Subject: Painting robot with two work tables

Hello,

We build spray booths and sell them through dealers to small sheet-metal shops. Those shops still paint cabinets by hand. We want to offer them a six-axis painting robot with two work tables, so that one piece is painted while the next is loaded. We expect to sell 200 a year.

The arm must reach 1500 mm to its wrist centre and carry 6 kg. Our gun fits an ISO 9409-1-40-4-M6 flange. Its centre of mass lies up to 100 mm in front of that flange and 50 mm to the side. The nozzle is 150 mm in front and sprays from 200 mm. The work measures up to 400 x 1300 mm, is 400 mm high and weighs 30 kg. All four sides and the top must be painted in one loading.

One operator loads, always at the same place and away from the spray. A change of work may take 10 s. The tables should be no higher than 700 mm. Everything that moves must stay within a 4.8 m circle. The machine should stand on the floor as one unit, under 500 kg, so that a dealer can bolt it down without aligning anything.

We supply the control cabinet and gun. The supply is 220 V, with 1 kW in average use. Shops run two shifts with water-based paint, so expect damp air and overspray.

The factory cost should stay below €15,000, without cabinet and gun. We are machine builders with our own welding and machining. We can spend at most €50,000 on tooling, and two fitters assemble each machine.

Regards,
Head of Product

---

**What the gun asks of the arm**

The worst pose is the arm stretched out level. The gun's mass then hangs 1,590 mm from the shoulder axis, J2. With estimated link masses, J2 must hold 9.81 × (26.5×0.295 + 14.5×0.62 + 7×1.14 + 3×1.43 + 6×1.59) = 379 N m. J5 sees the gun at √(220² + 50²) = 226 mm, so 13.3 N m, plus about 1.8 N m for its own tilting body.

The links are 130 mm from J1 to J2, 590 mm of upper arm, and a forearm of 776 mm with an 80 mm offset. Together they reach 130 + 590 + √(776² + 80²) = 1,500 mm.

**Two tables, one loading place**

Two fixed tables on opposite sides of the arm would be simplest, but the operator would have to walk round to the second one. A separate turntable beside the arm gives one loading place, but needs two stands that the dealer must align.

I put the arm on a fixed pedestal and turn a beam round it, with a table at each end. The pedestal's Ø250 foot passes the Ø284 bore of a slewing bearing, and both are screwed to one deck.

Each table measures 610 × 1370 mm, so its corner swings at 750 mm. With its axis 1,335 mm out, that corner stays 585 mm from J1 and sweeps a circle of 2 × 2,085 mm.

The tables also turn, because the arm cannot get behind the work. For an end face the table stands at 45°. For the top it stands endwise and the work is painted in two halves. The farthest wrist position is then √(1,220² + 511²) = 1,323 mm from J2, of 1,370 mm available.

**A light beam**

Mass decides the table's material. A 9.53 mm aluminium top weighs 21.5 kg. In steel it would weigh 62.5 kg, and two of those would take the machine from 445 to 527 kg.

Each end of the beam carries about 62 kg with its work. Two 22 × 60 mm tubes of 3 mm wall take 711 N m at the centre frame: 711,000 / 11,750 = 61 MPa. They droop about 3.6 mm at the table's axis. Ten rungs tie the rails together. The frame ends that receive the rails are solid bar.

**Turning the beam cheaply**

A hollow servo reducer with a 284 mm bore would be costly. The slewing bearing already has 121 outer teeth, so a 24-tooth pinion on a 370 W, 60:1 brake gearmotor drives it at 28°/s. The €15,000 aim decides this choice.

The loaded beam has about 262 kg m². A half-second ramp takes 262 × 0.49 / 0.5 = 257 N m, against 600 N m rated. A half turn lasts 180/28 + 0.5 = 6.9 s. The beam turns back the same way, so a rotary energy chain carries the table leads and no slip ring is needed.

Each table has a 400 W servo with a 100:1 gearhead, giving 180°/s and 100 N m.

**Six axes and their margins**

J1 to J3 have cycloidal reducers for the heavy links. J4 to J6 have lighter strain-wave units.

- J1: 1.5 kW through a 3:1 gear pair and 32.54:1, so 4.77 × 97.6 × 0.8 ≈ 370 N m. It carries no gravity torque.
- J2: 1.5 kW at 105:1 gives 400 N m against 379.
- J3: 400 W through a 1.5:1 belt and 105:1 gives 160 N m against about 125.
- J4: 39 N m against 15.
- J5: 17 N m against 15.1.
- J6: 5.4 N m against 6 × 9.81 × 0.05 = 2.9.

A solid J1 reducer would leave the cables looping outside, in the overspray. The hollow one takes a tube of 34.9 mm bore for all seven leads. The motor therefore stands 75 mm beside the axis.

The hard stops of J1 and J2 are S355 pins that bend in a crash and are then renewed. J3 has stiff 42CrMo4 pins and polyurethane buffers.

**Shapes for 200 a year**

Metal dies for seven castings do not suit a €50,000 limit, so these are sand-cast and then machined. That asks for 1.5° of draft, 3 mm of machining stock and openings for the core prints.

The base is cast iron. The turret is ductile iron because its ears take the stop forces. The upper arm is cast iron, 62 mm thick with 13 mm walls: stiff and cheap, at the expense of J2's margin. Elbow, wrist and tilt body are A356, since their mass hangs farther out.

The forearm is a turned 6061 tube, Ø76 with a Ø65 bore. Stand, pedestal and beam are welded from sawn tube and bar and from cut plate. The bearing's recesses are milled once the deck and the beam's centre frame are welded, so that this heat does not spoil them.

**Leads, mist and hoses**

Power and signal sockets look down from the base. Their cables rise through the deck 74 mm from the axis, where nothing turns. The harness twists along 500 mm at J1, loops beside J2 and J3, and twists again through the forearm at J4. Split grips hold it in the base, the turret, the upper arm and the elbow.

The arm's covers have NBR gaskets. The motors at the shoulder stay bare, which saves covers. Tapped pads on the elbow take clips for the gun's hoses.

**Building and servicing**

The fitters mount the slewing bearing on the deck, lower the beam onto it, and bring the pedestal down through the middle. Elbow and wrist are built on the bench. The arm then goes together from base to wrist, with the leads drawn in before the last covers close.

Belts are tensioned by sliding their motors in slots. J1, J2 and J3 have grease inlets and outlets that are reached from outside. Notches at each of the arm's joints take a gauge for zeroing.

**Check against the brief**

- Reach: met, 1,500 mm.
- 6 kg with the given offsets: met in static holding on J1 and J3 to J6. J2 is to be tested: it has only about 6% to spare on estimated masses, without harness and gun hoses, so the links must be weighed, and the upper arm lightened if J2 needs more than 400 N m. Torques in motion are still to be worked out.
- Gun flange: met, four M6 on a 40 mm circle with a Ø25 recess and a 6 mm pin hole.
- Work size, all sides and top: met on paper. The top leaves 47 mm of reach, and the lowest stroke about 20 mm between wrist and beam, both to be tested with the gun.
- 30 kg of work: not yet shown. With the work centred, the rails bear 61 of S235's 235 MPa. Their load from work on a table's end, the fatigue of their welds and the gearhead's tilting capacity are to be worked out.
- One loading place: missed, as beam and arm can strike the operator there. The place itself is always the same, 2,670 mm from the sprayed table's axis. There is no screen or guard, so keeping the spray off the operator is left to the booth, whose air must flow from the loading place towards the spray. The cabinet must keep the arm on the spraying side by a safety-rated limit. Before release the machine also needs a fence, a light curtain and a floor scanner that hold the beam and the table being loaded still while the operator is inside and stop every drive if anyone goes on towards the arm. Still to be worked out are the fence's course through the booth, the distances of curtain and scanner from the measured stopping times of beam, tables and arm, the sensing of J1, J2 and J3 for the limit (with J1 still, the arm can lean back and reach 1,185 mm over the loading side with its wrist), and a way for the dealer to fit all this without aligning it. The model has no fence, light curtain or floor scanner yet.
- Change of work: met, about 8 s with the arm drawing back first.
- Table height: met, 597 mm.
- Swept circle: met, 4.17 m.
- One unit, nothing to align: met between arm and tables, missed on an uneven floor. The feet do not adjust and would need packing, so they must get levelling screws.
- Mass: open at 445 kg estimated. The stand may come out some 25 kg heavier, which leaves only 30 kg below the limit, so the machine must be weighed.
- 220 V: met, all nine motors are made for it. 1 kW average: to be tested, as the motor ratings add up to 5.2 kW.
- Two shifts, damp and overspray: to be tested, above all the twisting leads and bare motors. The motors' protection class must be fixed first.
- 200 a year with two fitters: to be tested.
- €15,000 and €50,000: not costed, which must be done before release. The gearmotor, sand castings, welded tube and bare motors serve them.

These weak spots stay open:

- The arm has no explosion rating, so solvent paint is ruled out.
- A table that turns while the arm is spraying can strike the wrist. The controller must draw the arm back first.
- J3 gives its rated torque only up to 114°/s, so its load in faster strokes must be calculated.
- J4 to J6 have software limits only. J4 and J5 need hard stops, as an overrun can tear the leads.
- A full-speed J3 crash brings the elbow casting close to yield, by estimate. Its stop lugs must be recalculated and, if need be, thickened.
- Work set down on a table's end makes that end sink by an estimated 15 to 20 mm. The rails must become stiffer, or the table be propped while loading.

design.py (build123d, millimetres) builds the pieces and their assembly, and ends with product, the parts list, where each made piece names the folder of its shop programs. Its other words: bodies: what moves as one, the first standing still; joins: how the copies of a body hold; joints: a tree, each at 0 in the pose drawn; stops: copies that meet at the end of a range; couples: gears, screws, belts and cables; cables: drawn only; order: each copy with the way it comes from, and how far; show: about six seconds of the product at work; stands: false if it is held, hung or bolted down; mounted: what a wall, door or bench holds; yearly: how many are made in a year; spec: the ratings, loads, sizes and flows of such a product; drives: what moves each axis; tools: tool points with their payload. Part 1 of 5:

FILE: design.py
"""Six-axis painting robot, 1500 mm reach and 6 kg, on its stand with a turning beam and two tables."""
import math
from functools import cache
from typing import NamedTuple

from build123d import *


# ---------------------------------------------------------------- standards
INCH = 25.4
PITCH = {3: 0.5, 4: 0.7, 5: 0.8, 6: 1, 8: 1.25, 10: 1.5, 12: 1.75, 16: 2}
TAP_DRILL = {3: 2.5, 4: 3.3, 5: 4.2, 6: 5, 8: 6.8, 10: 8.5, 12: 10.2, 16: 14}
CLEARANCE = {3: 3.4, 4: 4.5, 5: 5.5, 6: 6.6, 8: 9, 10: 11, 12: 13.5, 16: 17.5}
COUNTERBORE = {3: 6.5, 4: 8, 5: 10, 6: 11, 8: 15, 10: 18, 12: 20, 16: 26}
CAP_HEAD = {3: (5.5, 2.5), 4: (7, 3), 5: (8.5, 4), 6: (10, 5), 8: (13, 6), 10: (16, 8), 12: (18, 10), 16: (24, 14)}  # ISO 4762: head, key
DRILL_POINT, PASSAGE_POINT = 140, 118
LEAD_IN = 0.5  # chamfer on seats, spigots and shaft ends
SEAL_LEAD = 20  # angle of the cone over which a shaft enters its lip seal
PLAY = 0.04  # comes off a spigot or shaft that slides into an H7 seat
PRESS = 0.02  # comes off a seat that a bearing or dowel is pressed into
SLIP = 0.03  # comes on top of a hole that a dowel slides into
KEYS, KEY_GAP = {8: (3, 1.2), 14: (5, 2), 17: (5, 2)}, 0.3  # DIN 6885: for each shaft, the key's side and how far it stands proud; the room above it
NOTCH_W, NOTCH_IN = 0.25 * INCH, 4
CLIP_T, CLIP_W, CLIP_REACH = 1.5, 10, 10  # cable clips
DRAFT = 1.5
STOCK = 3  # machining allowance on castings
BLEND, FINE_BLEND = 4, 2  # fillets in the corners of castings
SPOT_FACE = 2  # how deep the seat of a screw head is cut into a cast face
PRINT = 35  # length of core prints
GASKET, GASKET_SET = 1, 0.85  # as cut, and as squeezed


def top(z, x=0, y=0):
    return Plane((x, y, z), (1, 0, 0), (0, 0, 1))


def under(z, x=0, y=0):
    return Plane((x, y, z), (1, 0, 0), (0, 0, -1))


def near(y, x=0, z=0):
    return Plane((x, y, z), (1, 0, 0), (0, -1, 0))


def far(y, x=0, z=0):
    return Plane((x, y, z), (1, 0, 0), (0, 1, 0))


def front(x, z=0):
    return Plane((x, 0, z), (0, -1, 0), (-1, 0, 0))


def back(x, z=0):
    return Plane((x, 0, z), (0, 1, 0), (1, 0, 0))


def polar(r, angle, about=(0, 0)):
    return about[0] + r * math.cos(math.radians(angle)), about[1] + r * math.sin(math.radians(angle))


def ring(d, count, start=0):
    return [polar(d / 2, start + 360 * k / count) for k in range(count)]


def grid(us, vs):
    return [(u, v) for u in us for v in vs]


def both(a):
    return -a, a


class Bolts(NamedTuple):
    """A set of screws. plane is the face of the tapped piece and looks toward the heads; grip lies under the heads."""
    plane: Plane
    spots: list
    m: float
    length: float
    grip: float
    kind: str = "ISO4762"
    through: float = 0  # the tapped wall, where the thread runs right through it
    passage: float = 0  # the depth to which a grease plug's hole is drilled on

    @property
    def tap_depth(self):
        return self.through or math.ceil(self.length - self.grip + 2 * PITCH[self.m])

    @property
    def drill_depth(self):
        return self.through or self.passage or math.ceil(self.tap_depth + 2.5 * PITCH[self.m])

    def seen_from(self, plane):
        """The same screws in the coordinates of a piece that stands on that plane."""
        return self._replace(plane=Plane(plane.location.inverse() * self.plane.location))

    def points(self, height=0):
        return [self.plane.from_local_coords((u, v, height)) for u, v in self.spots]


def grease_port(axis, r, angle, m, inner_r, sunk=2):
    """A sunk plug in a round wall about the plane's normal, and its passage from radius r to inner_r."""
    mouth = axis.from_local_coords((*polar(r, angle), 0))
    return Bolts(Plane(mouth, axis.z_dir, mouth - axis.origin), [(0, 0)], m, m, -sunk, "ISO4026", passage=r - inner_r)


class Reamed(NamedTuple):
    """A set of reamed holes with a lead-in; the plane looks out of the piece."""
    plane: Plane
    spots: list
    d: float
    depth: float
    through: bool = False

    def seen_from(self, plane):
        return self._replace(plane=Plane(plane.location.inverse() * self.plane.location))


class Pins(NamedTuple):
    """A set of dowels, half in each piece. plane is the face of the piece that they are pressed into, and looks toward the piece that slides onto them."""
    plane: Plane
    spots: list
    d: float
    length: float

    def seats(self, through=0):
        return Reamed(self.plane, self.spots, self.d - PRESS, through or self.length / 2 + 1, bool(through))

    def holes(self, through=0):
        return Reamed(Plane(self.plane.origin, self.plane.x_dir, -self.plane.z_dir), [(u, -v) for u, v in self.spots], self.d + SLIP, through or self.length / 2 + 1, bool(through))


class Notch(NamedTuple):
    """A notch in a rim of radius r, cut down from the plane. An axis stands at its zero when a gauge enters the notches of both its links."""
    plane: Plane
    r: float
    angle: float
    depth: float

    @property
    def line(self):
        return polar(self.r + NOTCH_W, self.angle), polar(self.r - NOTCH_IN + NOTCH_W / 2, self.angle)


# ---------------------------------------------------------------- axes
SHOULDER_OUT, SHOULDER_UP = 130, 182  # J2 from J1, and above the turret's foot
UPPER_ARM = 590
ELBOW_OFFSET, FOREARM = 80, 776
FLANGE_OUT = 120
J2_POSE, J3_POSE, J5_POSE = 21, 25, 46  # forward from upright, down from square, up from straight
J1_RANGE, J2_BACK, J2_FORWARD, J3_DOWN, J3_UP, J4_RANGE, J5_RANGE, J6_RANGE = 170, 65, 120, 80, 160, 190, 145, 360
TABLE_OUT = 1335

# ---------------------------------------------------------------- stand
STAND_L, STAND_W = 915, 590
TUBE, TUBE_WALL, TUBE_R = 2.375 * INCH, 3, 4.5
LEG_H, LOW_RAIL_Z = 358, 101
CROSS_RAIL_X = 150  # two rails under the slewing ring
FOOT, FOOT_T, FOOT_MARGIN, FOOT_TIP, FOOT_CORNER, ANCHOR_D, ANCHOR_OUT = 124, 12.7, 6, 48, 16, 14, 60
DECK_T, RECESS, RECESS_PLAY = 15.88, 3, 0.1  # deck and floor plate are recessed after welding: each recess is flat and centres its ring
DECK_Z = FOOT_T + LEG_H + DECK_T
UNDER_DECK, SEAT_Z, SEAT_T = DECK_Z - DECK_T, DECK_Z - RECESS, DECK_T - RECESS
LEG_X, LEG_Y = (STAND_L - TUBE) / 2, (STAND_W - TUBE) / 2
COVER_L, COVER_W, COVER_GAP, COVER_HOLE = 443, 560, 0.5, 536
SHEET, SHEET_R = 1.52, 2
COVER_POST_H, COVER_POSTS = 55, [(425, 0), (380, 62), (380, -62)]  # hex spacers
COVER_BOLTS = Bolts(top(DECK_Z + COVER_POST_H), [(s * x, s * y) for s in (1, -1) for x, y in COVER_POSTS], 5, 10, SHEET, "ISO7380")
POST_STUDS = Bolts(top(DECK_Z), COVER_BOLTS.spots, 5, 8, 0, through=DECK_T)
TARGET, TARGET_R, TARGET_ANGLE = (0.5 * INCH, 40, 1.875 * INCH), 258, 215  # hangs under the beam; at each end it meets two buffers and stands over a switch
STOP_POST, BEAM_BUFFER = (INCH, 52), (18, 25)
BEAM_BUFFER_STUDS = Bolts(far(STOP_POST[0] / 2), grid([0], (-22, -41)), 5, 8, 0)
SENSOR_UP, SENSOR_D, SENSOR_L = 11, 12, 80
SOCKET_R, SOCKET_ANGLES = 74, (45, -45)  # the robot's two cables rise straight to its sockets, between the gussets and far inside the beam's sweep
CABINET_CABLE, CABINET_HOLE, CABINET_HOLES = 20, 60, [polar(SOCKET_R, a) for a in SOCKET_ANGLES]  # the holes pass their plugs, and then take a split grip
LOOP_HOLE, LOOP_HOLES = 16, [polar(70, a) for a in (210, 240)]  # the tables' leads
INLET, INLET_FEET, INLET_FACE = (120, 45, 56), (144, 57), under(UNDER_DECK, 0, 200)  # size 24B surface housing for the stand's drives and switches
INLET_ROWS, INLET_PITCH = (12, 11, 11, 12), (7.5, 7)  # the 46 contacts of its insert
INLET_BOLTS = Bolts(INLET_FACE, grid(both(66), both(22.5)), 5, 16, 4, through=DECK_T)
GLANDS, GLAND, GLAND_PITCH, GLAND_DOWN = ["earth", "beam", "switch 1", "table 1", "table 2", "switch 2"], (15, 14), 18, 30
EARTH_WIRE, LUG_T, LUG_BARREL = 3.5, 1, (4, 8, 6.7)  # 2.5 mm2; the barrel's diameter, height and place
DECK_EARTH = Bolts(under(UNDER_DECK), [(-100, -175)], 5, 10, LUG_T, through=DECK_T)

# ---------------------------------------------------------------- slewing ring and its drive
SLEW_H, SLEW_INNER_H, SLEW_STEP, SLEW_FACE = 67, 58, 13, 38
SLEW_BORE, SLEW_RACE, SLEW_OD = 284, 366, 460
SLEW_MODULE, SLEW_TEETH, BEAM_PINION_TEETH = 4, 121, 24
BEAM_DRIVE_X = -SLEW_MODULE * (SLEW_TEETH + BEAM_PINION_TEETH) / 2
SLEW_BOLTS = Bolts(top(SEAT_Z), ring(320, 16, 11.25), 10, 70, SLEW_INNER_H, through=SEAT_T)
BEAM_MOTOR_L, BEAM_MOTOR_D, BEAM_MOTOR_PILOT, BEAM_SHAFT_D, BEAM_KEY = 265, 130, 80, 28, 8
BEAM_MOTOR_BOLTS = Bolts(top(UNDER_DECK, BEAM_DRIVE_X), ring(125, 4, 45), 8, 30, DECK_T)
BEAM_PINION_UP, BEAM_PINION_W, BEAM_KEYWAY_TO = 12, 34, 17.3  # keyway to DIN 6885
END_WASHER_T, END_GAP = 3, 0.5
BEAM_PINION_BOLT = Bolts(top(DECK_Z + BEAM_PINION_UP + BEAM_PINION_W - END_GAP, BEAM_DRIVE_X), [(0, 0)], 8, 20, END_GAP + END_WASHER_T, "ISO7380")

# ---------------------------------------------------------------- pedestal
PED_FOOT_D, PED_FOOT_T, PED_H, PED_TUBE, PED_TUBE_WALL = 250, 15.5, 142.5, 3 * INCH, 6.35
GUSSET_T, GUSSET = 15.88, [(80, 0), (118, 0), (118, 65), (141, PED_H), (80, PED_H)]
PED_PLATE, PED_PLATE_T, PED_CORNER = 286, 18.8, 30
PED_WINDOW = (63, 63, 5)  # round each socket
PED_BOLTS = Bolts(under(SEAT_Z), ring(200, 8, 22.5), 12, 25, SEAT_T, through=PED_FOOT_T)
PED_PINS = Pins(top(SEAT_Z), [polar(100, 135), polar(112, 315)], 8, 24)  # one round and one diamond, for one way round only
BASE_Z = SEAT_Z + PED_FOOT_T + PED_H + PED_PLATE_T

# ---------------------------------------------------------------- beam and tables
FRAME, FLOOR_T, FLOOR_HOLE = 536, 15.88, 360
FLOOR_DRAIN, FLOOR_DRAINS = 6.6, grid(both(232), both(232))  # they also hold it on the mill
BEAM_H, BEAM_T, BEAM_WALL, BEAM_R = 2.375 * INCH, 0.875 * INCH, 3, 4.5
BEAM_W = 204
FLOOR_Z = SEAT_Z + SLEW_H - RECESS
FLOOR_TOP = FLOOR_Z + FLOOR_T
BEAM_Z = FLOOR_TOP + BEAM_H / 2
RAIL_Y = (BEAM_W - BEAM_T) / 2
END_BOX_L, END_BOX_H, END_BOX_LAP = 170, 128, 26
RAIL_L = TABLE_OUT + END_BOX_L / 2 - FRAME / 2
RUNGS = [517 + 260 * k for k in range(3)] + [TABLE_OUT + s * (END_BOX_L - BEAM_T) / 2 for s in (-1, 1)]
TABLE_CABLE, BEAM_CABLE_HOLE, RAIL_HOLE_BACK = 7, 10, 157
FLOOR_BOLTS = Bolts(top(FLOOR_Z + RECESS), ring(430, 20, 9), 10, 30, FLOOR_T - RECESS)
# A rotary energy chain takes the tables' leads across to the beam. Its inner run lies on the pedestal's shelf, its outer on the floor plate, each against a guide
CHAIN, CHAIN_R, CHAIN_ENDS, CHAIN_BEND = 20, (138, 193), (180, 72), 62  # its section; inner and outer run; the angles of the fixed and the moving end, and of the bend
SHELF, SHELF_T = (108, 177, 42, 188), 4.76  # radii and angles
GUIDES = [(125.5, 55, 172), (204, -20, 64)]  # inner radius and angles
BRACKET, BRACKET_TAB = 26, 12
BRACKET_BOLTS = Bolts(Plane.XY, grid(both(7), [(CHAIN + BRACKET_TAB) / 2]), 4, 8, 3)
BEAM_CLIPS = Bolts(top(FLOOR_TOP), [(130, 222), (-100, 175)], 4, 6, CLIP_T, "ISO7380")
SPINDLE_T, SPINDLE_INSET = 12.7, 5
SPINDLE_Z = BEAM_Z + BEAM_H / 2 + SPINDLE_T
TABLE_DRIVE_PILOT, TABLE_DRIVE_OUT = 90, 30  # flange gearhead size 090
TABLE_DRIVE_BOLTS = Bolts(top(0), ring(109, 8, 22.5), 5, 20, 8, through=SPINDLE_T)
HUB_D, HUB_H, HUB_RECESS, HUB_PIN = 124, 24, (63, 3), (16, 6)
HUB_RING = ring(50, 8, 22.5)  # ISO 9409-1-50-7-M6: a dowel and seven screws
HUB_DOWEL, HUB_BOLTS = Pins(under(0), [(u, -v) for u, v in HUB_RING[:1]], 6, 16), Bolts(top(0), HUB_RING[1:], 6, 25, HUB_H - HUB_RECESS[1] - 7)
TABLE_L, TABLE_W, TABLE_T, TABLE_R = 610, 1370, 9.53, 3
TABLE_BOLTS = Bolts(top(0), ring(96, 4), 8, 20, TABLE_T, "ISO10642", through=HUB_H)
TABLE_Z = SPINDLE_Z + TABLE_DRIVE_OUT + HUB_H - HUB_RECESS[1]
FIXTURE_HOLES = Bolts(top(HUB_H - HUB_RECESS[1]), ring(34, 4), 8, 20, TABLE_T)  # for the work's fixture, which bears on the table's bare middle
BRUSH_D, BRUSH_STUD = 18, Bolts(top(SPINDLE_T), [(50, 55)], 10, 10, 0, through=SPINDLE_T)  # earths the table and its work, on a bare track
END_BOX_SCREWS, END_BOX_SCREW_UP = both(60), 14
END_BOX_BOLTS = Bolts(near(-BEAM_W / 2, z=BEAM_Z - BEAM_H / 2 + END_BOX_SCREW_UP), grid(END_BOX_SCREWS, [0]), 5, 25, SHEET, "ISO7380", through=BEAM_T)
WORKPIECE = (460, 1505, 455)


# ---------------------------------------------------------------- motors and reducers
class Servo(NamedTuple):
    """AC servo with brake and absolute encoder; z = 0 is its flange, the shaft points to +z, the socket or the flying lead to +x."""
    square: float
    length: float
    pilot: tuple
    pcd: float
    shaft: tuple
    socket: float


BIG = Servo(100, 178, (95, 3), 115, (19, 55), 125)
MID = Servo(60, 120, (50, 3), 70, (14, 30), 83)
SMALL = Servo(40, 96, (30, 2.5), 46, (8, 25), 62)
BIG_BODY, BIG_FLANGE_T, BIG_CAP, BIG_SHOULDER, BIG_KEY, BIG_PANEL = 92, 12, (74, 37), (25, 7), 6, (56, 120, 3, 1)
MID_FLANGE_T, SMALL_FLANGE_T = 8, 5
MID_BOLTS = Bolts(Plane.XY, ring(MID.pcd, 4, 45), 5, 14, MID_FLANGE_T)  # through the flange's four plain holes
FLANGE_NUT = (8, 5, 11.8, 1)  # DIN 6923 M5: across flats, height, and the flange's diameter and thickness
# The motors of elbow and wrist have flying leads. Each ends in a latching in-line connector of 12 contacts, whose socket is screwed down behind a cover
LEAD_BUSH = (10, 2)
LEAD_SECTION, LEAD_SOCKET_L, LEAD_PLUG_L, LEAD_LATCH, LEAD_TAB, LEAD_REACH = (19, 8), 14, 11, 3, (8, 1.5), 13.5
LEAD_BOLTS = Bolts(Plane.XY, [(0, 0)], 3, 4, LEAD_TAB[1], "ISO7380")
PLUG, PLUG_THREAD, PLUG_SOCKET = (19, 42), (15, 1, 5), (17, 10)  # M15, on the tables' drives: diameter and length; thread, pitch and its length; its receptacle
BIG_PLUG, BIG_PLUG_THREAD, BIG_SOCKET_H = (27, 18), (23, 1, 8), 3


class Reducer(NamedTuple):
    """Steps of (diameter, from, to); z = 0 is the face that the case seats on, and the output looks to +z."""
    case: list
    output: list
    input: list
    ratio: float


J1_GEAR = Reducer([(176 - PLAY, -16, 0), (236, 0, 12), (192, 12, 42)], [(150 - PLAY, -14, 47)], [(65, -51, -41), (72, -41, -26), (65, -26, 11), (54, 11, 13), (50, 13, 20)], 32.54)
J2_GEAR = Reducer([(160 - PLAY, -19, 0), (190, 0, 20), (160, 20, 49)], [(128, -10, 53), (50 - PLAY, 53, 56)], [(32, -44, 36)], 105)
J3_GEAR = Reducer([(120 - PLAY, -19, 0), (148, 0, 16), (120, 16, 35)], [(100, -10, 39), (40 - PLAY, 39, 42)], [(26, -20, 20)], 105)
J4_GEAR = Reducer([(78 - PLAY, -9, 0), (108, 0, 26)], [(80 - PLAY, 8, 31)], [(38 - PLAY, -49, 22)], 50)
J5_GEAR = Reducer([(28, -11.5, -7), (79, -7, 0), (63 - PLAY, 0, 9)], [(44, -1, 11), (14 - PLAY, 11, 13)],
                  [(8 - 0.02, -20, -11.5), (12, -11.5, -6.5), (14, -6.5, -5), (34, -5, 1), (6.5, 1, 3), (5, 3, 8)], 80)
J6_GEAR = Reducer([(56 - PLAY, -36, 0), (76, 0, 8)], [(48, -6, 9)], [(18, -30, -4)], 50)
J1_MODULE, J1_TEETH, J1_PINION_TEETH, J1_FACE = 1.5, 75, 25, 12
J1_BORE, J1_CARRIER_BORE, J4_BORE, SCREW_WAY, J6_SCREW_WAY = 46, 57, 29, 14, 7  # the last two lead through the outputs of J2, J3 and J6 to the screws of their inputs
BEARING_J1, BEARING_J3, BEARING_J3_GEAR, BEARING_J5 = (65, 85, 10), (17, 35, 10), (20, 42, 12), (35, 47, 7)  # 6813, 6003, 6004, 6807
J1_LOWER_BEARING, J1_LOWER_Z = (50, 65, 7), J1_GEAR.input[-1][1]  # 6810, open to the grease: the centre gear stands on it, and it on a shoulder in the carrier
J5_INPUT_BEARINGS = [((12, 21, 5), J5_GEAR.input[1][1]), ((5, 11, 5), J5_GEAR.input[-1][1])]  # one each side of the wave generator takes the belt's pull
SEAL_J1, SEAL_J2, SEAL_J3 = (40, 52, 7), (32, 47, 7), (22, 32, 7)
J3_PULLEYS, J3_BELT_PITCH, J3_BELT_CENTRES = (36, 24), 5, 99.5  # 350-5M
J4_PULLEYS, J4_BELT_CENTRES = (48, 40), 46.5  # 225-3M
J5_PULLEY, J5_BELT_CENTRES = 30, 156  # 402-3M
FINE_BELT_PITCH, PULLEY_W, J5_PULLEY_W, PULLEY_FLANGE, PULLEY_WEB = 3, 16, 12, 1.5, 4

# ---------------------------------------------------------------- base (z = 0 is its foot)
BASE_H, BASE_FLANGE, BASE_FLANGE_T, BASE_CORNER = 170, 286, 19, 30
BASE_CONE_R, BASE_NECK_R, BASE_NECK_Z, BASE_BLEND, BASE_WALL, BASE_ROOF = 119, 103, 125, 12, 25, 26
BOX_OUT, BOX_W, BOX_H, BOX_WALL, BOX_EDGE = 174, 154, 126, 16, 6
BOX_PAD, BOX_PAD_X, BOX_PAD_Z = (52, 100), 140, 128
BASE_RECESS = (150, 3)
BASE_BOLTS = Bolts(top(0), grid(both(112), both(112)), 16, 35, BASE_FLANGE_T - SPOT_FACE, through=PED_PLATE_T)
BASE_PINS = Pins(top(0), [(-70, 130), (50, -130)], 8, 24)  # one round and one diamond, for one way round only
CARRIER_BOLTS = Bolts(under(BASE_H - BASE_RECESS[1]), ring(116, 8, 22.5), 10, 40, BASE_ROOF - BASE_RECESS[1] - SPOT_FACE)
J1_PIN = Pins(top(BASE_H - BASE_RECESS[1]), [(58, 0)], 8, 20)  # pressed into the base, it slides into the reducer's carrier
BASE_NOTCH = Notch(top(BASE_H), BASE_NECK_R - 1, 106, 10)
# Each grease room has an inlet and an outlet, on opposite sides of its reducer. That of J1 drains beside the cable tube's collar
J1_DRAIN_D, J1_DRAIN_R, J1_DRAIN_DOWN = 6, 25.5, 12
J1_OUTLET = grease_port(top(BASE_H - BASE_RECESS[1] - J1_DRAIN_DOWN), BASE_NECK_R, 90, 10, J1_DRAIN_R)
LID_FACE = back(BOX_OUT, 72)
LID, LID_T, LID_WINDOW, LID_R = (142, 98), 4.76, (112, 68), 9
LID_BOLTS = Bolts(LID_FACE, grid((-63, 0, 63), both(41)), 4, 12, LID_T + GASKET_SET, "ISO7380")
LID_EARTH = Bolts(Plane((0, 22, 0), (0, 1, 0), (0, 0, -1)), [(0, 0)], 5, 6, LUG_T, "ISO7380", through=LID_T)
# A plate in the foot shuts the base. The sockets look down from it, on spacers that bring the plugs' nuts out under the pedestal's plate
SOCKET_PLATE_D, SOCKET_PLATE_T, SOCKET_PLATE_Z, SOCKET_WAY = 224, 6.35, 7, 38
SOCKET_RECESS = (SOCKET_PLATE_D + 1, SOCKET_PLATE_Z)
SOCKET_PLATE_BOLTS = Bolts(under(SOCKET_PLATE_Z), ring(206, 4), 5, 16, SOCKET_PLATE_T, "ISO10642")
SOCKET_FLANGE, SOCKET_FLANGE_T, SOCKET_PITCH, SOCKET_D, SOCKET_BACK, SOCKET_NOSE = 2.25 * INCH, 3.2, 1.75 * INCH, 48, 14, (2 * INCH, 22)  # MIL-DTL-5015 size 32
SOCKET_HOLES, SOCKET_SPACER_H, SOCKET_SPACER_BORE = grid(both(SOCKET_PITCH / 2), both(SOCKET_PITCH / 2)), 22, 49
SOCKET_BOLTS = Bolts(under(-SOCKET_PLATE_T), [polar(SOCKET_PITCH / math.sqrt(2), 90 * k, at) for at in CABINET_HOLES for k in range(4)], 4, 30,
                     SOCKET_SPACER_H + SOCKET_FLANGE_T, through=SOCKET_PLATE_T)
TRAY, TRAY_T, TRAY_R, TRAY_Z, TRAY_FLANGE = (74, 100), 3.04, 3, 39, 18  # behind the lid: it carries the board
TRAY_X = BOX_OUT + GASKET_SET - TRAY[0] / 2
TRAY_BOLTS = Bolts(back(TRAY[0] / 2), grid(both(30), [12.5]), 4, 8, LID_T, "ISO7380", through=TRAY_T)
STAY_X, STAY_W, STAY_H = 22, 116, 110  # stands on the socket plate: it grips the harness where that fans out, and carries the earth bar
STAY_BOLTS = Bolts(top(0), grid([7], both(40)), 5, 8, TRAY_T, through=SOCKET_PLATE_T)
STAY_GRIP = Plane((STAY_X, 36, 86), (0, 0, 1), (-1, 0, 0))
EARTH_BAR, EARTH_PITCH = (92, 9, 9), 7.5  # one terminal for each conductor, and one to spare
EARTH_WAYS = ["supply", "J1", "J2", "earth", "J3", "J4", "J5", "J6", "lid", "spare"]
EARTH_BAR_BOLTS = Bolts(back(STAY_X + TRAY_T, 30), grid(both(41.5), [0]), 4, 12, EARTH_BAR[2], through=TRAY_T)
BOARD, BOARD_T, BOARD_HOLES, BOARD_POST = (96, 56), 1.6, grid(both(43), both(23)), 8
BOARD_PLUG_Y, CELL_Y, HOLDER_HOLES = -17, 14, (23.25, 6)  # holder for an AA cell
BOARD_BOLTS = Bolts(top(BOARD_POST), BOARD_HOLES, 3, 6, BOARD_T, "ISO7045")
# The pins of J1 and J2 are of mild steel and sit deep in a seat: in a crash at full speed they bend by up to 18, take the arm's energy at under 22 kN, and are then renewed.
# The turret is of ductile iron, and its lug and ears bear that force.
STOP_R, STOP_FOOT, STOP_BLOCK, STOP_SEAT, STOP_GAP, STOP_SLEEVE = 140, (40, 88, 14), (40, 42, 50), 26, 23, (30, 32)
STOP_PIN_D, STOP_PIN_L, LONG_PIN_L, STOP_PIN_FLATS = 22, 36, 84, (19, 7)
STOP_BOLTS = Bolts(top(BOX_PAD_Z, STOP_R), grid([0], both(32)), 12, 30, STOP_FOOT[2], through=BOX_PAD_Z - BOX_H + BOX_WALL)
STOP_STUD = STOP_BOLTS._replace(spots=[(0, 0)], length=20, grip=0)
CABLE_TUBE_BORE, CABLE_TUBE_PRESS = 1.375 * INCH, 0.05
CABLE_TUBE = [(SEAL_J1[0] + CABLE_TUBE_PRESS, -20, 0), (44, 0, 5), (SEAL_J1[0], 5, 109)]
CABLE_TUBE_CONE = (CABLE_TUBE[-1][2], 1.3)
BUNDLE_Y, BUNDLE_PITCH, GRIP_T, GRIP_OVERSIZE, TURRET_GRIP_Z = 5, 7.4, 12, 1.022, 66
LANES = {"J1": (9, (5.5, -8.5)), "J2": (9, (-5.5, -8.5)), "earth": (EARTH_WIRE, (-8, 6)),  # each lead's diameter, and its place in the harness
         **{axis: (d, (u * BUNDLE_PITCH / 2, BUNDLE_Y + v * BUNDLE_PITCH / 2)) for axis, d, u, v in (("J3", 7, -1, -1), ("J4", 7, 1, -1), ("J5", 5.5, -1, 1), ("J6", 5.5, 1, 1))}}
TURRET_Z = BASE_Z + BASE_H - BASE_RECESS[1] + J1_GEAR.output[0][2]

# ---------------------------------------------------------------- turret (z = 0 is its foot)
TURRET_FLANGE_R, TURRET_FLANGE_T, DRUM_R, DRUM_H = 118, 14, 104, 62
J1_MOTOR_ANGLE, J1_CENTRES = -74, J1_MODULE * (J1_TEETH + J1_PINION_TEETH) / 2
J1_MOTOR_AT = polar(J1_CENTRES, J1_MOTOR_ANGLE)
MOTOR_BOSS_R, MOTOR_PAD, MOTOR_PAD_Z, MOTOR_PAD_UNDER = 40, 106, 82, 55
GEAR_ROOM, PINION_ROOM, PINION_HOLE, CABLE_WAY, CABLE_WINDOW_Z = (128, 41), (54, 62), 46, 44, 115
WEB, WEB_NEAR, WEB_FAR = [(-98, 40), (-130, 55), (-196, 63), (-200, 119), (-130, 182), (-62, 236), (57, 134), (86, 96), (92, 40)], 4, 40
SCOOP, SCOOP_NEAR = [(-88, 42), (-130, 56), (-178, 98), (-167, 107), (-122, 70), (-20, 70), (-20, 42)], 55
RING_R, RING_NEAR, RING_FAR, RIM_R, RIM_NEAR, RIM_RECESS, J2_MOTOR_Y, J2_WAY = 97, 8, 44, 78, 20, 140, 12, 88
LUG_OUT, LUG_W, LUG_UNDER, LUG_TOP = 154, 42, 1, (15, 22)  # it thickens from its tip to the drum
LUG_NOSE, NOSE_BLEND = (124, 150, 16, 15), 3  # cast under the lug, where it meets the J1 buffer: radii, width and depth
J1_CASE_BOLTS = Bolts(under(0), ring(220, 10, -16), 8, 30, J1_GEAR.case[1][2], through=TURRET_FLANGE_T + 5)
TURRET_NOTCH = Notch(under(0), TURRET_FLANGE_R, -BASE_NOTCH.angle, TURRET_FLANGE_T + 2)
J1_MOTOR_BOLTS = Bolts(top(MOTOR_PAD_Z, *J1_MOTOR_AT), ring(BIG.pcd, 4, 45), 8, 25, BIG_FLANGE_T)
J2_MOTOR_BOLTS = Bolts(near(-J2_MOTOR_Y, -SHOULDER_OUT, SHOULDER_UP), ring(BIG.pcd, 4, 45), 8, 25, BIG_FLANGE_T)
J2_FACE = far(RING_FAR, -SHOULDER_OUT, SHOULDER_UP)
J2_CASE_BOLTS = Bolts(J2_FACE, ring(175, 16, 11.25), 8, 35, J2_GEAR.case[1][2])
J2_NOTCH = Notch(J2_FACE, RING_R - 1, 180, 10)
J2_SHAFT_IN = BIG.shaft[1] - RING_FAR - J2_MOTOR_Y - J2_GEAR.input[0][1]  # the input gear is drawn onto the motor shaft's end
J2_INPUT_BOLT = Bolts(J2_FACE.offset(J2_GEAR.input[0][1] + J2_SHAFT_IN), [(0, 0)], 6, 50, J2_GEAR.input[0][2] - J2_GEAR.input[0][1] - J2_SHAFT_IN)
ARM_BLOCK, ARM_BUFFER, BUFFER_LEAN, OVERRUN = (34, 28, 34), (28, 22), 15, 2  # a buffer meets its pin OVERRUN degrees past the end of travel
J2_BLOCK_R, J3_BLOCK_R, J2_EAR_R, J3_EAR_R, J2_PIN_SEAT = 111, 92, 27, 16, 34


def stop_spots(block_r, *ends):
    """Where the pins stand, for ends of travel (angle, side of the block that leads)."""
    across, out = polar(ARM_BUFFER[1] + STOP_PIN_D / 2, -BUFFER_LEAN, (ARM_BLOCK[0] / 2, block_r))
    return [polar(math.hypot(across, out), angle + side * (OVERRUN + math.degrees(math.atan2(across, out)))) for angle, side in ends]


J2_STOP_STUDS = STOP_STUD._replace(plane=J2_FACE.offset(-J2_PIN_SEAT), spots=stop_spots(J2_BLOCK_R, (J2_BACK - 90, 1), (-J2_FORWARD - 90, -1)), through=RING_FAR + RING_NEAR - J2_PIN_SEAT)
GREASE_BOSS = near(-116, J1_MOTOR_AT[0], 34)
GREASE_PLUG = Bolts(GREASE_BOSS, [(0, 0)], 10, 10, 0, "ISO4026", through=22)
J2_WALL, J2_WALL_WAY = (-5, 10), 38  # shuts the J2 grease off from the motor, and carries the input gear's seal
J2_OUTLET = grease_port(far(J2_WALL[1] + 6, -SHOULDER_OUT, SHOULDER_UP), RING_R, -90, 10, J2_WAY / 2 - 4)
J1_PINION_Z = MOTOR_PAD_Z - BIG.shaft[1] - END_GAP
J1_PINION_L, J1_PINION_W, J1_PINION_HUB, J1_KEYWAY_TO = BIG.shaft[1] - BIG_SHOULDER[1] + END_GAP, 13, 32, 12.3
J1_PINION_BOLT = Bolts(under(J1_PINION_Z + END_GAP, *J1_MOTOR_AT), [(0, 0)], 6, 16, END_GAP + END_WASHER_T)

# ---------------------------------------------------------------- upper arm (J2 at the origin, J3 above it)
ARM_FACE = RING_FAR + J2_GEAR.output[0][2]
ARM_NEAR, ARM_FAR, ARM_CAP_Y, ARM_WALL, ARM_EDGE, HUB_FLOOR = ARM_FACE + 2, ARM_FACE + 64, ARM_FACE + 66, 13, (16, 8), 18
ARM_MID = (ARM_NEAR + ARM_FAR) / 2
ARM_R, ARM_SWEEP = (75, 58), 2100  # end radii, and the radius of the hollow flanks
ARM_PAD_R, ARM_MOUTH_R, ARM_CAP_R = (66, 51), (56, 41), (69, 53)
ARM_WINDOW_Z, ARM_WINDOW, ARM_WINDOW_COVER, ARM_RIBS = 320, (36, 110), (62, 136), (190, 450)
HUB_DIMPLE = (20, 10)
# Each hub's middle hole holds the arm on the mill and is then plugged; it also takes a key to the input screw
HUB_PLUGS = Bolts(far(ARM_FACE + HUB_FLOOR), grid([0], (0, -UPPER_ARM)), 8, 8, 0, "ISO4026", through=HUB_FLOOR - HUB_DIMPLE[1])
J2_INLET, J3_INLET = (grease_port(far(ARM_FACE + HUB_DIMPLE[1] - 1, z=z), r, angle, 8, HUB_DIMPLE[0] / 2 - 1, sunk=7)
                      for z, r, angle in zip((0, UPPER_ARM), ARM_R, (45, -90)))  # from the arm's rims to the dimples over the reducers
ARM_EARTH, ARM_EARTH_SEAT = Bolts(far(ARM_FACE + HUB_FLOOR - SPOT_FACE), [(0, 31)], 5, 8, LUG_T), 18
CAP_T, GROMMET_HOLE, LOOP_SLEEVE = 3.04, 34, 20
J2_ARM_BOLTS = Bolts(far(ARM_FACE), ring(90, 8, 22.5), 12, 35, HUB_FLOOR - SPOT_FACE)
J3_ARM_BOLTS = Bolts(far(ARM_FACE, z=UPPER_ARM), ring(66, 6), 8, 30, HUB_FLOOR - SPOT_FACE)
J2_PIN, J3_PIN = Pins(J2_ARM_BOLTS.plane, [(45, 0)], 8, 20), Pins(J3_ARM_BOLTS.plane, [polar(33, 30)], 8, 20)
ARM_NOTCHES = [Notch(near(ARM_FACE), ARM_R[0] - 1, 180, 12), Notch(near(ARM_FACE, z=UPPER_ARM), ARM_R[1] - 1, 0, 12)]
ARM_CLIP_HOLES = Bolts(near(ARM_NEAR), grid((8, 34), [148]), 4, 5, 0)  # for a hose clip
SHOULDER_CAP_BOLTS = Bolts(far(ARM_CAP_Y), ring(126, 6), 4, 10, CAP_T + GASKET_SET, "ISO7380")
ELBOW_CAP_BOLTS = Bolts(far(ARM_CAP_Y, z=UPPER_ARM), ring(95, 6, 30), 4, 10, CAP_T + GASKET_SET, "ISO7380")
WINDOW_BOLTS = Bolts(far(ARM_CAP_Y, z=ARM_WINDOW_Z), grid(both(24), both(30)) + grid([0], both(61)), 4, 10, CAP_T + GASKET_SET, "ISO7380")
ARM_BLOCKS, ARM_BUFFER_Y = ((J2_BLOCK_R, 1), (UPPER_ARM - J3_BLOCK_R, -1)), ARM_FACE - 15  # the place of each, and the way from its joint
ARM_BUFFER_STUDS = [Bolts(Plane((side * ARM_BLOCK[0] / 2, ARM_BUFFER_Y, z), (0, 1, 0), (side * u, 0, out * v)), [(0, 0)], 6, 8, 0)
                    for z, out in ARM_BLOCKS for side in (1, -1) for u, v in [polar(1, -BUFFER_LEAN)]]

# ---------------------------------------------------------------- elbow (J3 at the origin, the forearm toward -x)
BARREL_R, BARREL_NEAR, BARREL_FAR, BARREL_ROOM, BARREL_MOUTH = 76.5, 92, ARM_FACE - J3_GEAR.output[0][2], (66, -72, 34), 57
TAIL_ANGLE, TAIL_OUT, TAIL_W, TAIL_R, TAIL_WALL, LUG_R = 24, 143, 86, 16, 8, 9
TAIL_DIR = (-math.cos(math.radians(TAIL_ANGLE)), 0, math.sin(math.radians(TAIL_ANGLE)))
TAIL_LUGS = grid((84, 114), both(42))
CASE_FRONT, CASE_BACK, CASE_BOTTOM, CASE_TOP, CASE_HALF, CASE_WALL, CASE_EDGE = -144, 12, 27, 167.5, 56, 7, 8
FRONT_MOUTH, BACK_MOUTH, BACK_STEP = (90, 52), (76, 94), 80  # width and lower edge; where the machined back ends
BARREL_RIB, BARREL_RIB_ANGLE = (30, 6), 31
TOP_PADS, TOP_PAD, SIDE_PAD_AT, SIDE_PAD = (-92, -40), (26, 76, 10), (-84, 106), (44, 18, 4)
SIDE_PANEL, SIDE_PANEL_H = (-134, -2, 64, 154, 6), 1.5
TOP_PAD_HOLES = Bolts(top(CASE_TOP + TOP_PAD[2]), grid(TOP_PADS, [0]), 6, 6, 0)  # for hose clips
SIDE_PAD_HOLES = Bolts(near(-CASE_HALF - SIDE_PANEL_H - SIDE_PAD[2], *SIDE_PAD_AT), grid(both(12), [0]), 5, 4, 0)
J4_MOTOR_Z = ELBOW_OFFSET + J4_BELT_CENTRES
ENTRY_X, ENTRY_Z, ENTRY_WINDOW, ENTRY_PLATE = -74, 118, (64, 66, 10), (78, 80, 4.5)  # a hand reaches the connectors of J3 and J4 here
ENTRY_FACE, ENTRY_UP, ENTRY_PAD_BACK = far(BARREL_FAR, ENTRY_X, ENTRY_Z), 14, 6
ENTRY_BOLTS = Bolts(ENTRY_FACE, grid(both(34.5), both(35.5)), 4, 10, CAP_T + GASKET_SET, "ISO7380")
ENTRY = far(BARREL_FAR + ENTRY_BOLTS.grip, ENTRY_X, ENTRY_Z + ENTRY_UP)  # the harness comes in here
ENTRY_LANES = {"J3": (8, -4), "J4": (-1, -8), "J5": (-9, -2), "J6": (-8, 4)}
J3_FACE = far(BARREL_FAR)
J3_CASE_BOLTS = Bolts(J3_FACE, ring(135, 16, 11.25), 6, 30, J3_GEAR.case[1][2])
J3_NOTCH = Notch(J3_FACE, BARREL_R - 1.5, 0, 10)
BULKHEAD, BULKHEAD_HUB, SHAFT_WAY, J3_RELIEF = (25, 35), (54, 7), 26, (38, 5)  # shuts the J3 grease in, and carries the shaft's seal and second bearing
J3_BEARING_Y = BULKHEAD[1] - BEARING_J3_GEAR[2]
J3_SEAL_Y = J3_BEARING_Y - J3_RELIEF[1]
J3_OUTLET = grease_port(far(BULKHEAD[1] - 1.5), BARREL_R, 90, 8, BARREL_MOUTH - 6)
# The pins of J3 don't bend: each stands on a collar, on a lug that grows out of the barrel's ring inside the housing, and its buffer takes the forearm's energy
J3_PIN_COLLAR, J3_LUG_R, J3_LUG_ROOT, J3_LUG_DEPTH = (27, 5), (30, 19), 54, BARREL_FAR - BARREL_ROOM[2]  # the lug's radii at its root and at the pin; its root from the axis
J3_STOP_STUDS = Bolts(J3_FACE, stop_spots(J3_BLOCK_R, (90 + J3_DOWN, 1), (90 - J3_UP, -1)), 16, J3_LUG_DEPTH, 0, through=J3_LUG_DEPTH)
BELT_FACE = Plane((0, -BARREL_NEAR, 0), TAIL_DIR, (0, -1, 0))
PLATE_T, PLATE_R, PLATE_TAIL, PLATE_BLEND, PLATE_LIP_D, MOTOR_SLOT, MOTOR_SINK = 12, 74, (141, 81, 14), 7, 30, 3, 5.5
BELT_FLANGE_T, BELT_COVER_H, BELT_COVER_WALL, BELT_COVER_TAPER, BELT_COVER_EDGE = 7, 40, 4.5, 10, 5
BELT_DOME_R, BELT_TAIL_R, BELT_RIB = 59, (41, 31), (9, 70, 20)
BELT_ANGLES = [60 + 40 * k for k in range(7)]
BELT_BOLTS = Bolts(BELT_FACE, [polar(66.5, a) for a in BELT_ANGLES] + TAIL_LUGS, 5, 30, PLATE_T + GASKET_SET + BELT_FLANGE_T - SPOT_FACE)
PLATE_BOLTS = Bolts(BELT_FACE, [polar(66.5, a) for a in (120, 240)], 5, 16, PLATE_T - MOTOR_SINK)  # hold the plate while the cover is off
PLATE_PINS = Pins(BELT_FACE, [polar(66.5, a) for a in (80, 280)], 5, 16)
J3_BEARING_BOLTS = Bolts(far(-BARREL_NEAR), grid([0], both(22)), 5, 10, 0, "ISO7380-2", through=PLATE_T)  # their flanges hold the outer ring of the shaft's first bearing in its seat

J3_MOTOR_FACE = Plane(BELT_FACE.from_local_coords((J3_BELT_CENTRES, 0, 0)), -Vector(TAIL_DIR), (0, -1, 0))
J3_MOTOR_BOLTS = MID_BOLTS._replace(plane=J3_MOTOR_FACE, length=25, grip=PLATE_T - MOTOR_SINK)  # into serrated nuts behind the flange
CLIP_POST_H, CLIP_POST_AT = 100, (-34, 41)  # a post on the belt plate holds the J3 motor's lead clear of the shaft
CLIP_POST_STUD = Bolts(far(-BARREL_NEAR, *CLIP_POST_AT), [(0, 0)], 4, 6, 0, through=PLATE_T)
ELBOW_CLIP = Bolts(Plane(CLIP_POST_STUD.plane.offset(CLIP_POST_H).origin, (0, 0, 1), (0, 1, 0)), [(0, 0)], 4, 6, CLIP_T, "ISO7380")
J3_SHAFT_END = BARREL_NEAR + BARREL_FAR + J3_GEAR.input[0][1]
J3_SHAFT_STEP = BARREL_NEAR + J3_BEARING_Y - END_GAP  # the second bearing floats on the shaft, as the first locates it
J3_SHAFT = [(BEARING_J3[0] - PLAY, -26, -10), (BEARING_J3[0] + 0.01, -10, 0), (SEAL_J3[0], 0, J3_SHAFT_STEP), (BEARING_J3_GEAR[0] - 0.01, J3_SHAFT_STEP, J3_SHAFT_END),
            (14 - PLAY, J3_SHAFT_END, J3_SHAFT_END + 28)]
J3_SHAFT_CONE, J3_TRACK = (J3_SHAFT_STEP, (SEAL_J3[0] - J3_SHAFT[3][0]) / 2), (J3_SHAFT_STEP - 14, J3_SHAFT_STEP)  # the seal's track is hardened, and plunge-ground free of lead
J3_SHAFT_FACE = Plane(BELT_FACE.origin, TAIL_DIR, (0, 1, 0))
J3_PULLEY_BOLT = Bolts(under(J3_SHAFT[0][1]), [(0, 0)], 5, 16, PULLEY_WEB)
J3_INPUT_BOLT = Bolts(top(J3_SHAFT[-1][2]), [(0, 0)], 5, 25, BARREL_NEAR + BARREL_FAR + J3_GEAR.input[0][2] - J3_SHAFT[-1][2])
J3_KEYS = [(14, 20, J3_SHAFT_END + 14), (BEARING_J3[0], 12, -18.5)]  # in gear and pulley: shaft, length and place; keyseats P9
REAR_FACE = back(CASE_BACK, J4_MOTOR_Z)
REAR_COVER, REAR_COVER_R, REAR_COVER_EDGE, REAR_POCKET = (100, 76, 18), 9, 5, (66, 62, 14)
REAR_BOLTS = Bolts(REAR_FACE, grid(both(43.5), both(22)), 4, 20, 12 + GASKET_SET)
NOSE_FACE = front(CASE_FRONT, ELBOW_OFFSET)
NOSE_LID_T, NOSE_D, NOSE_L, NOSE_WAY, NOSE_POCKET = 9, 106, 32, 44, (64, 16)
NOSE_BOLTS = Bolts(NOSE_FACE, grid(both(50.5), (-36, 34, 72)), 5, 20, NOSE_LID_T)
# The lower hole on the belt's side meets the J3 motor's room, and is tapped right through
NOSE_OPEN = NOSE_BOLTS._replace(spots=[NOSE_BOLTS.spots[3]], through=18)
NOSE_HOLES = NOSE_BOLTS._replace(spots=[spot for spot in NOSE_BOLTS.spots if spot not in NOSE_OPEN.spots]), NOSE_OPEN
NOSE_PINS = Pins(NOSE_FACE, grid(both(50.5), [53]), 5, 16)
J4_FACE = NOSE_FACE.offset(NOSE_L)
J4_CASE_BOLTS = Bolts(J4_FACE, ring(95, 8, 22.5), 5, 30, J4_GEAR.case[1][2] - 6)
J4_NOTCH = Notch(top(NOSE_L), NOSE_D / 2, 180, 8)
J4_PULLEY_BOLTS = Bolts(under(J4_GEAR.input[0][1]), ring(33.5, 6), 3, 10, PULLEY_WEB)
J4_PLATE, J4_PLATE_T, POST_H = (86, 62, 3), 4.76, 30
J4_POST_STUDS = Bolts(back(CASE_FRONT, J4_MOTOR_Z), grid(both(35), (-2, 22)), 4, 6, 0, through=NOSE_LID_T)
J4_PLATE_BOLTS = Bolts(back(CASE_FRONT + POST_H, J4_MOTOR_Z), J4_POST_STUDS.spots, 4, 12, J4_PLATE_T)
J4_MOTOR_FACE = Plane((CASE_FRONT + POST_H + J4_PLATE_T, 0, J4_MOTOR_Z), (0, 1, 0), (-1, 0, 0))
J4_MOTOR_BOLTS = MID_BOLTS._replace(plane=back(J4_MOTOR_FACE.origin.X, J4_MOTOR_Z), through=J4_PLATE_T)
LEAD_BRACKET, LEAD_BRACKET_T, LEAD_BRACKET_R, LEAD_BRACKET_FOOT = (68, 20), 2.28, 2, 12.5  # beside the J4 motor: it carries the sockets of J3 and J4
LEAD_BRACKET_FACE = far(MID.square / 2 + 0.5, J4_MOTOR_FACE.origin.X, 106)
LEAD_BRACKET_BOLTS = Bolts(back(0), grid(both(5), [8]), 3, 8, LEAD_BRACKET_T, "ISO7380", through=J4_PLATE_T)
ELBOW_LEAD_BOLTS = LEAD_BOLTS._replace(plane=Plane((0, 0, LEAD_BRACKET_T), (0, -1, 0), (0, 0, 1)), spots=[(-5, 43), (2, 16)], through=LEAD_BRACKET_T)

# ---------------------------------------------------------------- forearm
J4_OUT = J4_FACE.offset(J4_GEAR.output[0][2])
ARM_HUB_D, ARM_HUB_T, ARM_HUB_FLOOR, ARM_HUB_RECESS = 108, 10, 6.5, (80, 2)
FOREARM_HUB_BOLTS = Bolts(J4_OUT, ring(52, 8, 22.5), 5, 16, ARM_HUB_FLOOR)
J4_PIN = Pins(-J4_OUT, [(26, 0)], 5, 16)  # pressed into the hub, it slides into the reducer's output
FOREARM_NOTCH = Notch(under(-ARM_HUB_RECESS[1]), ARM_HUB_D / 2, -J4_NOTCH.angle, 5)
GUARD_BORE, GUARD_COLLAR = 23, (34, 3)  # keeps the cables off the spinning J4 shaft; its collar is shut in between reducer and hub
GUARD = [(26, -87, 0), (GUARD_COLLAR[0] - 0.1, 0, GUARD_COLLAR[1])]
TUBE_FACE = J4_OUT.offset(ARM_HUB_T)
FOREARM_L, FOREARM_D, FOREARM_BORE, FOREARM_FLANGE, FOREARM_SPIGOT, FOREARM_BLEND = 320, 76, 65, (106, 9), (72, 3), 2
TUBE_BOLTS = Bolts(TUBE_FACE, ring(90, 8), 5, 20, FOREARM_FLANGE[1], through=ARM_HUB_T + ARM_HUB_RECESS[1])
TUBE_PIN = Pins(TUBE_FACE, [polar(45, 22.5)], 5, 16)

# ---------------------------------------------------------------- wrist (its centre at the origin, the forearm toward +x)
NECK_X = FOREARM + TUBE_FACE.origin.X - FOREARM_L
NECK_R, NECK_BORE, NECK_COLLAR = 50, 64, (53, 12)
FORK_R, FORK_HALF, FORK_GAP, FORK_ROOT, FORK_BOSS_Y, FORK_WALL = 52, 55, 45.5, 128, 35, 7
NECK_BOLTS = Bolts(back(NECK_X), ring(90, 8), 5, 20, FOREARM_FLANGE[1])
NECK_PIN = TUBE_PIN._replace(plane=NECK_BOLTS.plane, spots=[(-u, v) for u, v in TUBE_PIN.spots])
J5_SEAT_Y, J5_RECESS = -44, 81
J5_FACE = far(J5_SEAT_Y)
J5_CASE_BOLTS = Bolts(near(J5_SEAT_Y), ring(71, 6, 30), 3, 14, -J5_GEAR.case[1][1], through=-J5_SEAT_Y - FORK_BOSS_Y)
J5_PULLEY_BOLT = Bolts(under(J5_GEAR.input[0][1]), [(0, 0)], 3, 8, PULLEY_WEB / 2, "ISO7380")
J5_POCKET, J5_PLATE, J5_PLATE_T, J5_MOTOR_Y, J5_WINDOW, FAR_WINDOW_BACK = (50, 74), (44, 72), 4.76, -43, (52, 46), 194
J5_MOTOR_FACE = near(J5_MOTOR_Y, J5_BELT_CENTRES)
J5_PLATE_BOLTS = Bolts(J5_MOTOR_FACE, grid(both(12), both(29)), 4, 12, J5_PLATE_T)
J5_MOTOR_BOLTS = Bolts(far(J5_MOTOR_Y, J5_BELT_CENTRES), ring(SMALL.pcd, 2, 45), 4, 10, SMALL_FLANGE_T, through=J5_PLATE_T)
WRIST_COVER_H, WRIST_FLANGE_T, WRIST_DOME_R, WRIST_DOME_EDGE, WRIST_POCKET = 17, 4, 41, 8, (37, 13.5)
WRIST_COVER_SPOTS = ([polar(46.5, a) for a in (150, 210)] + [polar(46.5, a, (J5_BELT_CENTRES, 0)) for a in both(30)]
                     + grid([J5_BELT_CENTRES * k / 3 for k in range(4)], both(46.5)))
WRIST_COVER_BOLTS = [Bolts(side, WRIST_COVER_SPOTS, 3, 12, WRIST_FLANGE_T + GASKET_SET, "ISO7380") for side in (near(-FORK_HALF), far(FORK_HALF))]
TILT_HALF, TILT_R, TILT_ROOM, TILT_RELIEF = 33, 48, (42, 23), 108
TILT_NOSE, TILT_D, TILT_RING, TILT_WAY = 98, 84, (88, 11), 43
TILT_GROOVE = (14, 26)  # the J6 motor's lead lies in it while the motor goes in: width, and reach from the axis
TRUNNION_Y, TRUNNION_SEAT, TRUNNION_BORE, TRUNNION_RECESS = 47, 48, 28, 69  # sunk, to leave the cover's room to the J6 lead
TRUNNION_IN = TRUNNION_Y - TILT_HALF - END_GAP  # the bearing floats on it, as the reducer locates the tilt body
TRUNNION = [(BEARING_J5[0] - 0.01, -TRUNNION_IN - END_GAP - BEARING_J5[2], -TRUNNION_IN), (39, -TRUNNION_IN, -11), (TRUNNION_SEAT - PLAY, -11, 0), (TRUNNION_RECESS - 1, 0, 4)]
TRUNNION_BUSH, TRUNNION_BUSH_BORE = [(TRUNNION_BORE + 0.1, -19.5, 0), (35, 0, 1.5)], 25  # keeps the J6 lead from chafing
TRUNNION_BOLTS = Bolts(far(TRUNNION_Y), ring(58, 4, 45), 4, 12, 4, through=TRUNNION_Y - FORK_BOSS_Y)
COIL_R = 30  # the J6 lead lies in a spiral under the far cover, and winds and unwinds as J5 turns
WRIST_CLIP = Bolts(far(FORK_HALF), [(75, COIL_R - CLIP_REACH)], 4, 6, CLIP_T, "ISO7380", through=10)
WRIST_LEAD_BOLTS = LEAD_BOLTS._replace(plane=far(FORK_HALF), spots=[(92, -11.5), (120, 11)], length=10, through=WRIST_CLIP.through)  # the sockets of J5 and J6, under the far cover
FORK_NOTCH, TILT_NOTCH = Notch(far(FORK_HALF), FORK_R, 120, FORK_HALF - FORK_BOSS_Y + 3), Notch(far(TILT_HALF), TILT_R - 0.5, 120, 10)
J5_OUT_BOLTS = Bolts(far(-TILT_HALF), ring(27, 6), 4, 12, 5.5)
J5_PIN = Pins(-J5_OUT_BOLTS.plane, [polar(18, -30)], 3, 8)  # pressed into the tilt body, it slides into the reducer's output
J6_FACE = front(-TILT_NOSE)
J6_CASE_BOLTS = Bolts(J6_FACE, ring(66, 8, 22.5), 3, 12, J6_GEAR.case[1][2] - 3.5)
J6_MOTOR_FACE = Plane((-TILT_NOSE - J6_GEAR.case[0][1], 0, 0), (0, 1, 0), (-1, 0, 0))
J6_MOTOR_BOLTS = Bolts(Plane(J6_MOTOR_FACE.origin, (0, 1, 0), (1, 0, 0)), ring(SMALL.pcd, 2, 45), 4, 12, SMALL_FLANGE_T)
J6_SHAFT_IN = SMALL.shaft[1] + J6_GEAR.case[0][1] - J6_GEAR.input[0][1]  # the wave generator is drawn onto the motor shaft's end
J6_INPUT_BOLT = Bolts(J6_FACE.offset(J6_GEAR.input[0][1] + J6_SHAFT_IN), [(0, 0)], 3, 14, J6_GEAR.input[0][2] - J6_GEAR.input[0][1] - J6_SHAFT_IN)
J6_OUT = J6_FACE.offset(J6_GEAR.output[0][2])
TOOL_T = FLANGE_OUT - TILT_NOSE - J6_GEAR.output[0][2]
TOOL_FLANGE, TOOL_RECESS = [(30 - PLAY, -2, 0), (72, 0, TOOL_T - 6), (50 - PRESS, TOOL_T - 6, TOOL_T)], (25, 10.5)  # ISO 9409-1-40-4-M6, with 6.5 free above the screw heads
TOOL_HOLES, TOOL_PIN = Bolts(top(TOOL_T), ring(40, 4, 45), 6, 9, 0, through=TOOL_T), Reamed(top(TOOL_T), [(0, 20)], 6, 7)
TOOL_BOLTS = Bolts(J6_OUT.offset(-2), ring(16, 4), 4, 12, TOOL_T + 2 - TOOL_RECESS[1])
J6_PIN = Pins(-J6_OUT, [(0, 19.5)], 3, 8)  # pressed into the tool flange, it slides into the reducer's output
J6_NOTCH, TOOL_NOTCH = Notch(J6_FACE, TILT_RING[0] / 2, 180, 6), Notch(top(TOOL_FLANGE[1][2]), TOOL_FLANGE[1][0] / 2, 180, 3)

# ---------------------------------------------------------------- where the links stand
WORLD = Location()
BASE = Pos(0, 0, BASE_Z)
TURRET = Pos(0, 0, TURRET_Z)
ARM = TURRET * Pos(-SHOULDER_OUT, 0, SHOULDER_UP) * Rot(0, -J2_POSE, 0)
ELBOW = ARM * Pos(0, 0, UPPER_ARM) * Rot(0, -J3_POSE, 0)
WRIST = ELBOW * Pos(-FOREARM, 0, ELBOW_OFFSET)
TILT = WRIST * Rot(0, J5_POSE, 0)
SIDES = (Rot(0, 0, 0), Rot(0, 0, 180))  # the two ends of the beam


# ================================================================ features that many pieces share
STANDING = (Align.CENTER, Align.CENTER, Align.MIN)
CUT = Mode.SUBTRACT
BEYOND = 1000


def disc(plane, d, start, end, mode=Mode.ADD, spots=((0, 0),)):
    with Locations(*[plane.location * Pos(u, v, start) for u, v in spots]):
        Cylinder(d / 2, end - start, align=STANDING, mode=mode)


def prism(plane, outline, start, end, mode=Mode.ADD):
    extrude(plane.offset(start).location * outline, amount=end - start, dir=plane.z_dir, mode=mode)


def machine_face(plane, outline=None, stock=BEYOND):
    """Takes off all that stands above the plane, or above that outline on it."""
    prism(plane, outline or rectangle(2 * BEYOND, 2 * BEYOND), 0, stock, CUT)


def rectangle(w, h, r=0, at=(0, 0)):
    with BuildSketch() as sketch, Locations(at):
        RectangleRounded(w, h, r) if r else Rectangle(w, h)
    return sketch.sketch


def between(u0, u1, v0, v1, r=0):
    return rectangle(u1 - u0, v1 - v0, r, ((u0 + u1) / 2, (v0 + v1) / 2))


def circle(r, at=(0, 0)):
    with BuildSketch() as sketch, Locations(at):
        Circle(r)
    return sketch.sketch


def obround(r, a, b):
    with BuildSketch() as sketch:
        SlotCenterPoint(((a[0] + b[0]) / 2, (a[1] + b[1]) / 2), b, 2 * r)
    return sketch.sketch


def polygon(corners, r=0):
    area = sum(a[0] * b[1] - b[0] * a[1] for a, b in zip(corners, corners[1:] + corners[:1]))
    with BuildSketch() as sketch:
        Polygon(*corners[::1 if area > 0 else -1], align=None)
        if r:
            fillet(sketch.vertices(), r)
    return sketch.sketch


def octagon(side, corner):
    with BuildSketch() as sketch:
        Rectangle(side, side)
        chamfer(sketch.vertices(), corner)
    return sketch.sketch


def sector(inner, outer, start, end):
    with BuildSketch() as sketch:
        with BuildLine():
            for r in (inner, outer):
                CenterArc((0, 0), r, start, end - start)
            for angle in (start, end):
                Line(polar(inner, angle), polar(outer, angle))
        make_face()
    return sketch.sketch


def belt_line(r0, r1, centres):
    """Two circles on the x axis and their outer tangents."""
    angle = math.degrees(math.acos((r0 - r1) / centres))
    with BuildSketch() as sketch:
        with BuildLine():
            ThreePointArc(polar(r0, angle), (-r0, 0), polar(r0, -angle))
            Line(polar(r0, -angle), polar(r1, -angle, (centres, 0)))
            ThreePointArc(polar(r1, -angle, (centres, 0)), (centres + r1, 0), polar(r1, angle, (centres, 0)))
            Line(polar(r1, angle, (centres, 0)), polar(r0, angle))
        make_face()
    return sketch.sketch


def drafted(plane, outline, up, down=0, edge=0, taper=DRAFT):
    """A body that narrows both ways from the plane, with its end faces rounded by edge (or by an edge each)."""
    with BuildPart() as body:
        for height, way in ((up, 1), (down, -1)):
            if height:
                face = outline.face()
                add(Solid.extrude_taper(face if face.normal_at().Z * way > 0 else -face, (0, 0, way * height), taper))
        for r, end in zip(edge if isinstance(edge, tuple) else (edge, edge * bool(down)), (-1, 0)):
            if r:
                fillet(body.faces().sort_by(Axis.Z)[end].edges(), r)
    return body.part.moved(plane.location)
